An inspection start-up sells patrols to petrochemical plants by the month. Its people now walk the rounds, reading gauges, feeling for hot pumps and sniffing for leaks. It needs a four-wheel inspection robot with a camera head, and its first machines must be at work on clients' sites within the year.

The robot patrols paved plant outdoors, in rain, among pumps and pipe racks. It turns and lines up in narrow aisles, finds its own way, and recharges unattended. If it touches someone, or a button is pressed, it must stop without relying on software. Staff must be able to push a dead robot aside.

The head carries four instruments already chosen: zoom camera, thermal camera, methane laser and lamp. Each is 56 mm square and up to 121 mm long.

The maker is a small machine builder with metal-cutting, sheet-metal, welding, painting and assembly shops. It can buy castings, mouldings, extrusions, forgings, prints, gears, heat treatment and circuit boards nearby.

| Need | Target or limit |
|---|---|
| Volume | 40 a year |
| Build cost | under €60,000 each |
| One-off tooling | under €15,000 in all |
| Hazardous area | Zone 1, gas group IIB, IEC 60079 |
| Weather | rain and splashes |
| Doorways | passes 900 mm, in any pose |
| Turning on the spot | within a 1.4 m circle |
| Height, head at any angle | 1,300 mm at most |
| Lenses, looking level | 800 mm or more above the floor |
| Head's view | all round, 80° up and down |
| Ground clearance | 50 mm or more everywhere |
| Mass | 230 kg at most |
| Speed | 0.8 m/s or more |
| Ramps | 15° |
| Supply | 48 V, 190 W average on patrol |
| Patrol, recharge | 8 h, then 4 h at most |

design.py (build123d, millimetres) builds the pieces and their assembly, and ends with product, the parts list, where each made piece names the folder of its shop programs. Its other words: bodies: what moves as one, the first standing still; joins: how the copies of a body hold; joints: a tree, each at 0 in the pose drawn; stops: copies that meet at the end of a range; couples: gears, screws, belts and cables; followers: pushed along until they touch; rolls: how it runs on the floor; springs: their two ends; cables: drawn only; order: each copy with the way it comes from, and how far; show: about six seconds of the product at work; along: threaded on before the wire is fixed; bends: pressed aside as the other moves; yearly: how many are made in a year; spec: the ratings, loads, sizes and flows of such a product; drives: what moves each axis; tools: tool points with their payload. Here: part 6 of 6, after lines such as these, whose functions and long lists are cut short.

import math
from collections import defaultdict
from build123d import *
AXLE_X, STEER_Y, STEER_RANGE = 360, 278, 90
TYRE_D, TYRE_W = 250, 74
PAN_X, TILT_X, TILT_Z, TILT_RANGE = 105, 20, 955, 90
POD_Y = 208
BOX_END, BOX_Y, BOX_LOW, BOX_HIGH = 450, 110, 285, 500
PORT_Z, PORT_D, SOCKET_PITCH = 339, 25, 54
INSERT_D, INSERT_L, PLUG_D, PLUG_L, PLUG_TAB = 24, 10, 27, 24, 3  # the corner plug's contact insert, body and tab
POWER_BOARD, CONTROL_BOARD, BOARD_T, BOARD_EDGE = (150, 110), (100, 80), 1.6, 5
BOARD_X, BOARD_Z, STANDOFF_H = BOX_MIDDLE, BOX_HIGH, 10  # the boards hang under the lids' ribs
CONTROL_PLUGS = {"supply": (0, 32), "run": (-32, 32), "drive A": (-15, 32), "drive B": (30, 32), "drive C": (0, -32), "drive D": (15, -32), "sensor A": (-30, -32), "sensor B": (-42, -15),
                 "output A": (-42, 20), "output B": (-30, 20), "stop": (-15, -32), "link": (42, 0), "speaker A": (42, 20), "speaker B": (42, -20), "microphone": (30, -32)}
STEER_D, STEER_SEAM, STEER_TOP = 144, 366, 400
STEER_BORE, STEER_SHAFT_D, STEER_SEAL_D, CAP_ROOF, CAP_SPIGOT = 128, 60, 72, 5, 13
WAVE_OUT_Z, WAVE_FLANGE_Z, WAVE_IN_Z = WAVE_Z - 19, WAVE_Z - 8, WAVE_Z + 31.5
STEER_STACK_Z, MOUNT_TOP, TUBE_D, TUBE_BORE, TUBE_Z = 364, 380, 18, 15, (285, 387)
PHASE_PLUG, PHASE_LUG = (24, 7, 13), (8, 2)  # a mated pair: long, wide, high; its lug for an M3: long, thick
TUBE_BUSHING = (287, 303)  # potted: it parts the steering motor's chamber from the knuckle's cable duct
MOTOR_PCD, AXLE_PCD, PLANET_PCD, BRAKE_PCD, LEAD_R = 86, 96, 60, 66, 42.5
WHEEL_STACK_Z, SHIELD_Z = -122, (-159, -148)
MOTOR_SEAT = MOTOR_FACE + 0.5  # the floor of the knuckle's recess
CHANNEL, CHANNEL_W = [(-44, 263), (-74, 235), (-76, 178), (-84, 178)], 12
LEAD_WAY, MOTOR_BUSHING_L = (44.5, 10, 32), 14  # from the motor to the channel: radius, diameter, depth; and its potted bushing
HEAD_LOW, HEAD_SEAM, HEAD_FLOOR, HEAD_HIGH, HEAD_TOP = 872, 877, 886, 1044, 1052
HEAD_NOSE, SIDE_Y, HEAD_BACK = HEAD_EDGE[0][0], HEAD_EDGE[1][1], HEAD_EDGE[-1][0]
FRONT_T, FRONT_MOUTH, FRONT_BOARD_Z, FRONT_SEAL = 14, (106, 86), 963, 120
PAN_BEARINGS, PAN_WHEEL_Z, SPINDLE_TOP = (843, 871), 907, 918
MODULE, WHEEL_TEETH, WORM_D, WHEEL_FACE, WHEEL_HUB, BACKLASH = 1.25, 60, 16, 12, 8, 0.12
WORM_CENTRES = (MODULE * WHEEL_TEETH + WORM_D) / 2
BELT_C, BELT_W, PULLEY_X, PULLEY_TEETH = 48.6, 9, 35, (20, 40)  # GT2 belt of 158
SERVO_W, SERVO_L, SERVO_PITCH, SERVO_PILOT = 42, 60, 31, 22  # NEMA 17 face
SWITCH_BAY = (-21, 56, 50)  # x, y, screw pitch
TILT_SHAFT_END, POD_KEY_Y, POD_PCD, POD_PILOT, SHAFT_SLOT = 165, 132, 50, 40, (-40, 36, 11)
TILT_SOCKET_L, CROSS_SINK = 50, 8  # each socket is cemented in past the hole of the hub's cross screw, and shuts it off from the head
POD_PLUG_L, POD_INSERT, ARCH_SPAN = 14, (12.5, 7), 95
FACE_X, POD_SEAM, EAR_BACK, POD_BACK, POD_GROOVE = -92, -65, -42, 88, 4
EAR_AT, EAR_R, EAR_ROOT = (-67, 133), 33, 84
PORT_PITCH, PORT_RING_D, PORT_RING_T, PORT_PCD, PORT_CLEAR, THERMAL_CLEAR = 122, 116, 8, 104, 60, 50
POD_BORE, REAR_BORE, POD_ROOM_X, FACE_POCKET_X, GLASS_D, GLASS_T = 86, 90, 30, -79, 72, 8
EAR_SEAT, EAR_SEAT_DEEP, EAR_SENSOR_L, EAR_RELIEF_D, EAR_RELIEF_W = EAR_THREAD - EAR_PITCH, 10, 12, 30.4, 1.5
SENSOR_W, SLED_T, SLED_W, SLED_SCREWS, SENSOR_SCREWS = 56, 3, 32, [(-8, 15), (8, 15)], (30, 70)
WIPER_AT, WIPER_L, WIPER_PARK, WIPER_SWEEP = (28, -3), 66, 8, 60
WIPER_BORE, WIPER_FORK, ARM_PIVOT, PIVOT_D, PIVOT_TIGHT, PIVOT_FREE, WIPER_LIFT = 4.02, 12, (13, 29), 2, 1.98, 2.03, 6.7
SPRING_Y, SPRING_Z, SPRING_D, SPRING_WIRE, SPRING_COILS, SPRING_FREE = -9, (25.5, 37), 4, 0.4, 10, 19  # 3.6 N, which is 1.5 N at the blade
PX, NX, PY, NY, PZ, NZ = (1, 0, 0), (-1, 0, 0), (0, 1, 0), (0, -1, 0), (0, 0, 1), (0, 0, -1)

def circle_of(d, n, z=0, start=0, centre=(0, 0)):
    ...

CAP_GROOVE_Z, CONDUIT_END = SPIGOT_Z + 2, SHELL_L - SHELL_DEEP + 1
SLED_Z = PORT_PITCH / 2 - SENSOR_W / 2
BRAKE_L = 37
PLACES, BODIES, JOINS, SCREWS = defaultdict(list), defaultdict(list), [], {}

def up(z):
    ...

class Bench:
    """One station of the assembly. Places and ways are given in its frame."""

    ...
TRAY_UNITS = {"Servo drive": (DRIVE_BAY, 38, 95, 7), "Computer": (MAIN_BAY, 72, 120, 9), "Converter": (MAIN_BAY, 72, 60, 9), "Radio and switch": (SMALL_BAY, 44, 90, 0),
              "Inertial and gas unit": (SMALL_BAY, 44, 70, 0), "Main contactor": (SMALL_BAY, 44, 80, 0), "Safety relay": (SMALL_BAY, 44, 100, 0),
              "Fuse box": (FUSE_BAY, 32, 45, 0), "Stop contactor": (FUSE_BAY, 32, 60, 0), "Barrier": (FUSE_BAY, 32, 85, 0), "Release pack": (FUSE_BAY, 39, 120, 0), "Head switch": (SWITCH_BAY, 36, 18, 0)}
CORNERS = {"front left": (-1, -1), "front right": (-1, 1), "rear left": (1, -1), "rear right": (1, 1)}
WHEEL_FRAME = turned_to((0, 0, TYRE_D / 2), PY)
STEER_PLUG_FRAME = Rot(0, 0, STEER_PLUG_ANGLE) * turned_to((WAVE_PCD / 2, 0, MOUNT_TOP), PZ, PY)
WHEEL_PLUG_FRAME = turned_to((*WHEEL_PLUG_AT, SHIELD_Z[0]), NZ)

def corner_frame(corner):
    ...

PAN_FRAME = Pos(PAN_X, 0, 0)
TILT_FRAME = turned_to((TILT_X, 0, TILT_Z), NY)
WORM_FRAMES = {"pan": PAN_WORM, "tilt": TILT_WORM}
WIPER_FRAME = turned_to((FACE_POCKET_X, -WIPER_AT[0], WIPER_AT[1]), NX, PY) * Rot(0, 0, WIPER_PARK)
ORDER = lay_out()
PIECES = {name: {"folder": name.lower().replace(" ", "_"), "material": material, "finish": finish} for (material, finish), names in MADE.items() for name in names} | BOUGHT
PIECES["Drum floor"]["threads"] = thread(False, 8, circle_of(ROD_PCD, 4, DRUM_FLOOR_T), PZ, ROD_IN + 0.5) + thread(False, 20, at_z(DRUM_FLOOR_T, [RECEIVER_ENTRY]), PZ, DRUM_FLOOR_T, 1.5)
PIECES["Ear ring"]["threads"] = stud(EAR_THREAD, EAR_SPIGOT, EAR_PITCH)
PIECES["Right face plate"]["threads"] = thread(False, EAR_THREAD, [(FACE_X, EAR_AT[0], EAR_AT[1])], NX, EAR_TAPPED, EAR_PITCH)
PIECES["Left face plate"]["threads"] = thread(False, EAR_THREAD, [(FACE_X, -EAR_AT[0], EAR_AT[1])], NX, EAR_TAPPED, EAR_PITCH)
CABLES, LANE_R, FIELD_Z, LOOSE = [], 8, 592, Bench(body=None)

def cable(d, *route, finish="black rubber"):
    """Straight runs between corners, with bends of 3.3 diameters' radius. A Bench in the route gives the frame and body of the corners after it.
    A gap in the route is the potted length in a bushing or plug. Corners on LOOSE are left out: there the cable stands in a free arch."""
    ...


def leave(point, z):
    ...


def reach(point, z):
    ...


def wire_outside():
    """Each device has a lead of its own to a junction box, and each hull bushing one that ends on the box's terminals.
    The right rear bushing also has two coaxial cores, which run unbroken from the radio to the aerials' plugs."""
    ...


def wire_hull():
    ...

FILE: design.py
def wire_corner(corner):
    """Loose silicone cores in a sleeve, 1.5 mm2 for the phases, which twist singly in the cable tube. Plug and bushings are one loom, whose contacts are crimped on once it is threaded.
    Each stator plugs into it: the wheel's beside the brake, so that the motor comes off with its can open and the bushing left in place."""
    fixed = Bench(corner_frame(corner))
    turning = fixed.at(body=f"{corner} knuckle")
    drive, start, top = turning.at(WHEEL_FRAME), BOX_Y - STEER_Y + CONDUIT_END + PLUG_L, STEER_TOP - CAP_ROOF - 2.7
    rise = lambda x, z, high: [fixed, (x, start, PORT_Z + z), (x, -54, PORT_Z + z), (x, -54, high)]
    (long, _, high), lug = PHASE_PLUG, PHASE_LUG[0] / 2
    plug_ends = lambda frame: [Bench(frame).point((x, 0, high - 5)) for x in (lug, lug + long)]
    inlet, outlet = plug_ends(STEER_PLUG_FRAME)
    cable(5, *rise(5.5, -2, inlet[2]), inlet, None, fixed, outlet, (56, -3, top - 4), (44, 30, top - 2), (14, 40, top - 2), (-8, 29, STEER_STACK_Z + 15), finish="orange rubber")
    cable(2.5, *rise(-7.5, 0, 390), *reach((15, -26.5, STEER_STACK_Z + 15), 390))
    cable(2.5, *rise(-4.5, -2, MOUNT_TOP + 4), (-4.5, -25.6, MOUNT_TOP + 4))

    def descend(x, z, across, level):
        level, y = TYRE_D / 2 + LEAD_WAY[0] + level, CHANNEL[2][0] + 2.5
        return [*rise(x, z, top), (x, 2.5, top), (x, 2.5, TUBE_Z[1] - 15), turning, (x, 2.5, TUBE_BUSHING[1]), None, turning, (x, 2.5, TUBE_BUSHING[0]), (x, 2.5, 266), (x, -41, 266),
                (x, *CHANNEL[1]), (across, y, level), (across, MOTOR_SEAT + MOTOR_BUSHING_L, level), None, drive, (across, TYRE_D / 2 - level, MOTOR_SEAT)]

    inlet, outlet = plug_ends(WHEEL_PLUG_FRAME)
    round_brake = lambda s: [(s * 4.5, -LEAD_R, SHIELD_Z[0] - 23)] + [circle_of(2 * LEAD_R + 2, 1, inlet[2] - 3 * k, 90 - s * 28 * k)[0] for k in range(5, 0, -1)]
    cable(5, *descend(0, -2, 0, -1.8), (-4.5, -LEAD_R, WHEEL_STACK_Z), *round_brake(-1), inlet, finish="orange rubber")
    cable(5, drive, (4.5, -30, WHEEL_STACK_Z - 23), (4.5, -LEAD_R, SHIELD_Z[0] + 2), *round_brake(1), outlet, finish="orange rubber")
    cable(2.5, *descend(-3.75, 4, -2.9, 1), (0, -LEAD_R - 2, WHEEL_STACK_Z), (0, -LEAD_R - 2, -168), (-3, -38, -186))
    cable(2.5, *descend(3.75, 4, 2.9, 1), (2, -LEAD_R, WHEEL_STACK_Z), (0, 1 - LEAD_R, SHIELD_Z[1]), (1.4, -LEAD_R, -204), (1.4, -19, SHIELD_Z[0] - BRAKE_L - 5))


def wire_head():
    head, pods = Bench(body="head"), Bench(body="pods")
    board = {name: (HEAD_NOSE + STANDOFF_H + BOARD_T, u, FRONT_BOARD_Z + v) for name, (u, v) in CONTROL_PLUGS.items()}
    out, high = lambda name, x: [board[name], (x, *board[name][1:])], board["supply"][2]
    ports = [(SWITCH_BAY[0] + s * (SWITCH_BAY[2] / 2 - 16), -SWITCH_BAY[1], HEAD_FLOOR + TRAY_UNITS["Head switch"][2] + 10) for s in (-1, 1)]
    ring = [(x, y, SPINDLE_TOP + 40) for x, y, _ in circle_of(13, 5, 0, 0, (PAN_X, 0))]
    servos = {"drive A": (PAN_X + WORM_CENTRES, -15, PAN_WHEEL_Z + BELT_C + SERVO_W / 2), "drive B": (48, BELT_C, TILT_Z - WORM_CENTRES + SERVO_W / 2)}
    cable(4, head, *leave(ring[2], high + 4), (0, 0, high + 4), (-25, 0, high), board["supply"], finish="red rubber")
    cable(4, head, *leave(ring[3], high), (50, -20, high), (-25, *board["run"][1:]), board["run"], finish="yellow rubber")
    cable(5, head, *leave(ring[4], high), (50, -64, high), *reach(ports[1], high), finish="blue rubber")
    for k, (name, (x, y, z)) in enumerate(servos.items()):
        cable(4, head, *leave(ring[k], high), *reach((x + 6, y - 8, z), high), finish="yellow rubber")
        cable(3, head, *out(name, -25), *reach((x, y, z), high), finish="purple rubber")
    cable(2.5, head, *out("link", -38), (-38, 20, 990), (-34, -50, 990), *leave(ports[0], 970)[::-1])
    cable(2.5, head, *out("drive C", -30), *reach(ports[0], board["drive C"][2]))
    cable(2.5, head, *out("sensor A", -28), (-12, -32, 892), (60, -32, 890), (PAN_X - 21, -15, 890))
    cable(2.5, head, *out("sensor B", -32), (-32, -71.5, TILT_Z), (TILT_X - 26, -71.5, TILT_Z))
    for s in (1, -1):
        x, pod, socket = TILT_X + 2.6 * s, pods.at(Pos(TILT_X, s * POD_Y, TILT_Z)), s * (TILT_SHAFT_END - TILT_SOCKET_L)
        feeds = ((4.5, out("output A" if s > 0 else "output B", -32), 8, 0, "black rubber"), (3.5, leave(ports[1], TILT_Z + 25), 3, 4.1, "blue rubber"))
        for d, feed, back, lift, finish in feeds:  # each arches over the tilt wheel, 40 longer than the straight way at either end of the range
            y = SHAFT_SLOT[0] - back * s
            cable(d, head, *feed, (-16, y + ARCH_SPAN, TILT_Z + 25), (x, y + ARCH_SPAN, TILT_Z + 25), LOOSE, (x, y + ARCH_SPAN, HEAD_HIGH), (x, y, HEAD_HIGH),
                  pods, (x, y, TILT_Z + 22), (x, y, TILT_Z + lift), (x, socket, TILT_Z + lift), finish=finish)
        on_switch = lambda x, y, z: reach((x, s * y, 9 + SLED_T - SLED_Z), z)
        cable(5, pod, (0, s * (TILT_SHAFT_END + POD_PLUG_L - POD_Y), 0), (0, 0, 0), on_switch(-24, 0, 0)[1], finish="blue rubber")
        for level in (1, -1):
            cable(3, pod, *leave((20, s * 9, level * SLED_Z), level * 8), *on_switch(-24 - 4 * level, 9, level * 8))
        ear = lambda x, t: (x, s * EAR_AT[0] * (1 - t), EAR_AT[1] + (PORT_PITCH / 2 - EAR_AT[1]) * t)
        cable(2.5, pod, ear(FACE_X + EAR_SEAT_DEEP + EAR_SENSOR_L, 0), ear(-67.5, 0.1), ear(-69, 0.6), (-69, -s * 34, 66), (-69, -s * 34, 5), *on_switch(-38, -9, -8))
    cable(2.5, pod, (FACE_POCKET_X + 62, -WIPER_AT[0], WIPER_AT[1]), (8, -WIPER_AT[0], WIPER_AT[1]), (8, -4, -11), *on_switch(-18, 4, -11))


wire_hull()
wire_outside()
for corner in CORNERS:
    wire_corner(corner)
wire_head()


# ================================================================ axes
STEER_RATIO, WHEEL_RATIO = 100, 32
JOINTS, COUPLES, DRIVES = [], [], []


def hinge(name, on, moves, frame, axis, **more):
    bench = Bench(frame)
    JOINTS.append({"name": name, "type": "hinge", "on": on, "moves": moves, "at": bench.point((0, 0, 0)), "axis": bench.way(axis), **more})


for n, (corner, (sx, sy)) in enumerate(CORNERS.items(), 1):
    frame, steering, wheel, knuckle = corner_frame(corner), f"{corner} steering", f"{corner} wheel", f"{corner} knuckle"
    hinge(steering, "frame", knuckle, frame * up(WAVE_OUT_Z), PZ, range=[-STEER_RANGE, STEER_RANGE])
    hinge(f"{steering} rotor", "frame", f"{steering} rotor", frame * up(STEER_STACK_Z), PZ)
    hinge(wheel, knuckle, wheel, frame * WHEEL_FRAME, (0, 0, -sy))
    hinge(f"{wheel} rotor", knuckle, f"{wheel} rotor", frame * WHEEL_FRAME * up(WHEEL_STACK_Z), (0, 0, -sy))
    COUPLES += [{"follows": f"{steering} rotor", "drive": steering, "ratio": -STEER_RATIO, "between": [f"Strain wave input-{n}", f"Strain wave output-{n}"], "unit": True},
                {"follows": f"{wheel} rotor", "drive": wheel, "ratio": WHEEL_RATIO, "between": [f"Planetary input-{n}", f"Planetary output-{n}"], "unit": True}]
    DRIVES += [{"joint": steering, "by": [f"Steering stator-{n}", f"Steering rotor-{n}"], "rated": 40, "peak": 82, "speed": 90},
               {"joint": wheel, "by": [f"Wheel stator-{n}", f"Wheel rotor-{n}"], "rated": 36, "peak": 80, "speed": 450, "brake": True}]

hinge("pan", "frame", "head", PAN_FRAME * up(HEAD_LOW), PZ)
hinge("tilt", "head", "pods", TILT_FRAME, NZ, range=[-TILT_RANGE, TILT_RANGE])
for n, (axis, frame) in enumerate(WORM_FRAMES.items(), 1):
    hinge(f"{axis} worm", "head", f"{axis} worm", frame, PX)
    hinge(f"{axis} rotor", "head", f"{axis} rotor", frame * up(BELT_C), PX)
    COUPLES += [{"follows": f"{axis} worm", "drive": axis, "ratio": WHEEL_TEETH if axis == "pan" else -WHEEL_TEETH, "between": [f"Worm-{n}", f"Worm wheel-{n}"]},
                {"follows": f"{axis} rotor", "drive": f"{axis} worm", "between": [f"Motor pulley-{n}", f"Worm pulley-{n}"], "belt": f"Timing belt-{n}"}]
    DRIVES.append({"joint": axis, "by": [f"Head servo-{n}", f"Head servo rotor-{n}"], "rated": 10, "peak": 24, "speed": 60})
WIPER_BENCH = Bench(Pos(TILT_X, -POD_Y, TILT_Z) * WIPER_FRAME)
hinge("wiper", "pods", "wiper", WIPER_BENCH.frame, NZ, range=[0, WIPER_SWEEP])
hinge("wiper lift", "wiper", "wiper arm", WIPER_BENCH.frame * Pos(0, *ARM_PIVOT), PX, range=[0, WIPER_LIFT])
DRIVES.append({"joint": "wiper", "by": ["Wiper motor-1", "Wiper shaft-1"], "rated": 0.4, "peak": 0.8, "speed": 120})

SPIN = math.degrees(math.atan2(AXLE_X, STEER_Y))  # every wheel square to the robot's middle


def steer(angle):
    return {f"{corner} steering": round(angle(sx, sy)) for corner, (sx, sy) in CORNERS.items()}


product = {
    "name": "Four-wheel inspection robot with camera head",
    "yearly": 40,
    "pieces": PIECES,
    "bodies": dict(BODIES),
    "joins": JOINS,
    "joints": JOINTS,
    "couples": COUPLES,
    "drives": DRIVES,
    "stops": [{"joint": "wiper lift", "at": WIPER_LIFT, "between": ["Wiper arm-1", "Wiper hub-1"]}],
    "followers": [{"joint": "wiper lift", "between": ["Wiper blade-1", "Wiped window-1"], "toward": -1}],
    "springs": [{"copy": "Wiper spring-1", "from": ["wiper", WIPER_BENCH.point((0, SPRING_Y, SPRING_Z[0]))], "to": ["wiper arm", WIPER_BENCH.point((0, SPRING_Y, SPRING_Z[1]))]}],
    "bends": [["Wiper blade-1", "Wiped window-1"]],
    "rolls": {"along": [-1, 0, 0], "wheels": [[f"{corner} wheel", f"Tyre-{n}"] for n, corner in enumerate(CORNERS, 1)]},
    "tools": [{"on": "Zoom camera-1", "at": [TILT_X + FACE_X, -POD_Y, TILT_Z - PORT_PITCH / 2], "payload_kg": 0}],  # the sensors, its only load, are among the pieces
    # 48 V, 80 A: battery (charged by the receiver at 12 A, through a line bushing in the drum's floor) - 80 A fuse and main contactor - fuse box, 25 A for each of the four two-axis servo drives,
    #   by 7 and 6 mm cables; the return runs by the fuse box's bar. The key switch turns the battery's protection board on and off.
    #   Each drive feeds one corner through its plug: steering motor (7.2 A, held to 11 A peak, which is 82 N m) and wheel motor (8.2 A, held to 18 A peak, which is 80 N m) by 5 mm leads of 3 x 1.5 mm2;
    #   a screened green cable carries the 24 V 15 W brake, both 5 V encoders and the steering motor's Hall sensors, which commutate it. CAN and logic 24 V are purple.
    # 24 V, 25 A: converter, fed ahead of the contactor through 15 A in the fuse box - power board, with a fuse for each branch: computer, radio and inertial unit 5 A (73 W),
    #   head logic and sensors 3 A, control board and drive logic 3 A, safety relay 1 A, head drives 15 A, brakes 5 A. The lidar takes its 14 W and data from the radio's switch, by one cable.
    # 24 V RUN, yellow: the head drives' and the brakes' branches pass the stop contactor. Its other two poles feed the four drives' safe-torque-off inputs.
    # Head: logic, RUN and Ethernet pass the neck plug and the slip ring. RUN goes straight to both servos (2.5 A, 6 A peak), and by the second control board's XT30 inlet and 1 A fuse to lamp and wiper (0.5 A).
    #   That board commands the servos over CAN, reads both encoders, and feeds 12 V to the pods through a 2 A fuse. Ethernet goes by the head's switch, through the tilt shaft and its plugs, to a switch in each pod,
    #   which serves the camera and, by RS-485, the gas detector and the range finder. Each control board talks RS-232, to the computer or to the head's switch.
    # 12 V, 5 V and 3.3 V, 1 A: on each control board, for encoders, range sensors, speakers and logic. The hull's board switches the beacon and reads battery and safety relay.
    # Outside the flameproof chambers every device but the aerials plugs into a junction box on a side shelf, with 300 mm of slack; the four hull bushings end on the boxes' terminals, so covers and lids come off with no lead cut.
    #   The right box and bushings carry only Ex ia circuits (light blue): microphone and gas head, each on two of the barrier's four channels (5 V and signal, earthed returns; 4.4 V are left at 20 mA),
    #   and button and edge on the relay's Ex ia inputs. The left ones carry key switch and lidar (Ex db), and beacon, speakers and range sensors (Ex mb).
    #   From the radio's Ex ia couplers, two 50 ohm coaxial cores pass the right rear bushing and end in SMA plugs under the aerials.
    # Stop: the emergency stop and the contact edge open the safety relay, which drops both contactors. With no software in the way, all eleven motors lose power,
    #   the brakes close, and the worms hold the head. Within 0.5 m of an obstacle the range sensors hold the robot to 0.1 m/s, from which it stops in 6 mm, half the edge's depth.
    #   No range sensor looks sideways, so sideways and diagonal travel is held to 0.3 m/s.
    # Key: tow - off - on - reset, with a contact and a pair of cores for each. Reset goes to the safety relay alone: it closes the contactors and overrides the edge, to creep back.
    #   Tow lies beyond off, where the battery is asleep, and springs back: while it is held, the release pack opens the brakes through the stop contactor's break contact, so that the robot can be pushed.
    # The leads of the boards under the box lids have 300 mm of loop, so that they are plugged with the lid beside its box; it is not drawn
    "cables": CABLES,
    "order": ORDER,
    "show": [{"move": {"roll": 500}, "seconds": 1.5},
             {"move": {"pan": 70, "tilt": 35, **steer(lambda sx, sy: -sx * sy * SPIN)}, "seconds": 1.2},
             {"move": {"pan": -110, "tilt": -55, "wiper": WIPER_SWEEP, **steer(lambda sx, sy: STEER_RANGE)}, "seconds": 1.6},
             {"move": {"pan": 0, "tilt": 0, "wiper": 0, **steer(lambda sx, sy: 0)}, "seconds": 1.2},
             {"move": {"roll": 0}, "seconds": 1.5}],
    "spec": {"grams": 180000, "volts": 48, "watts": 190, "run_hours": 8},
}
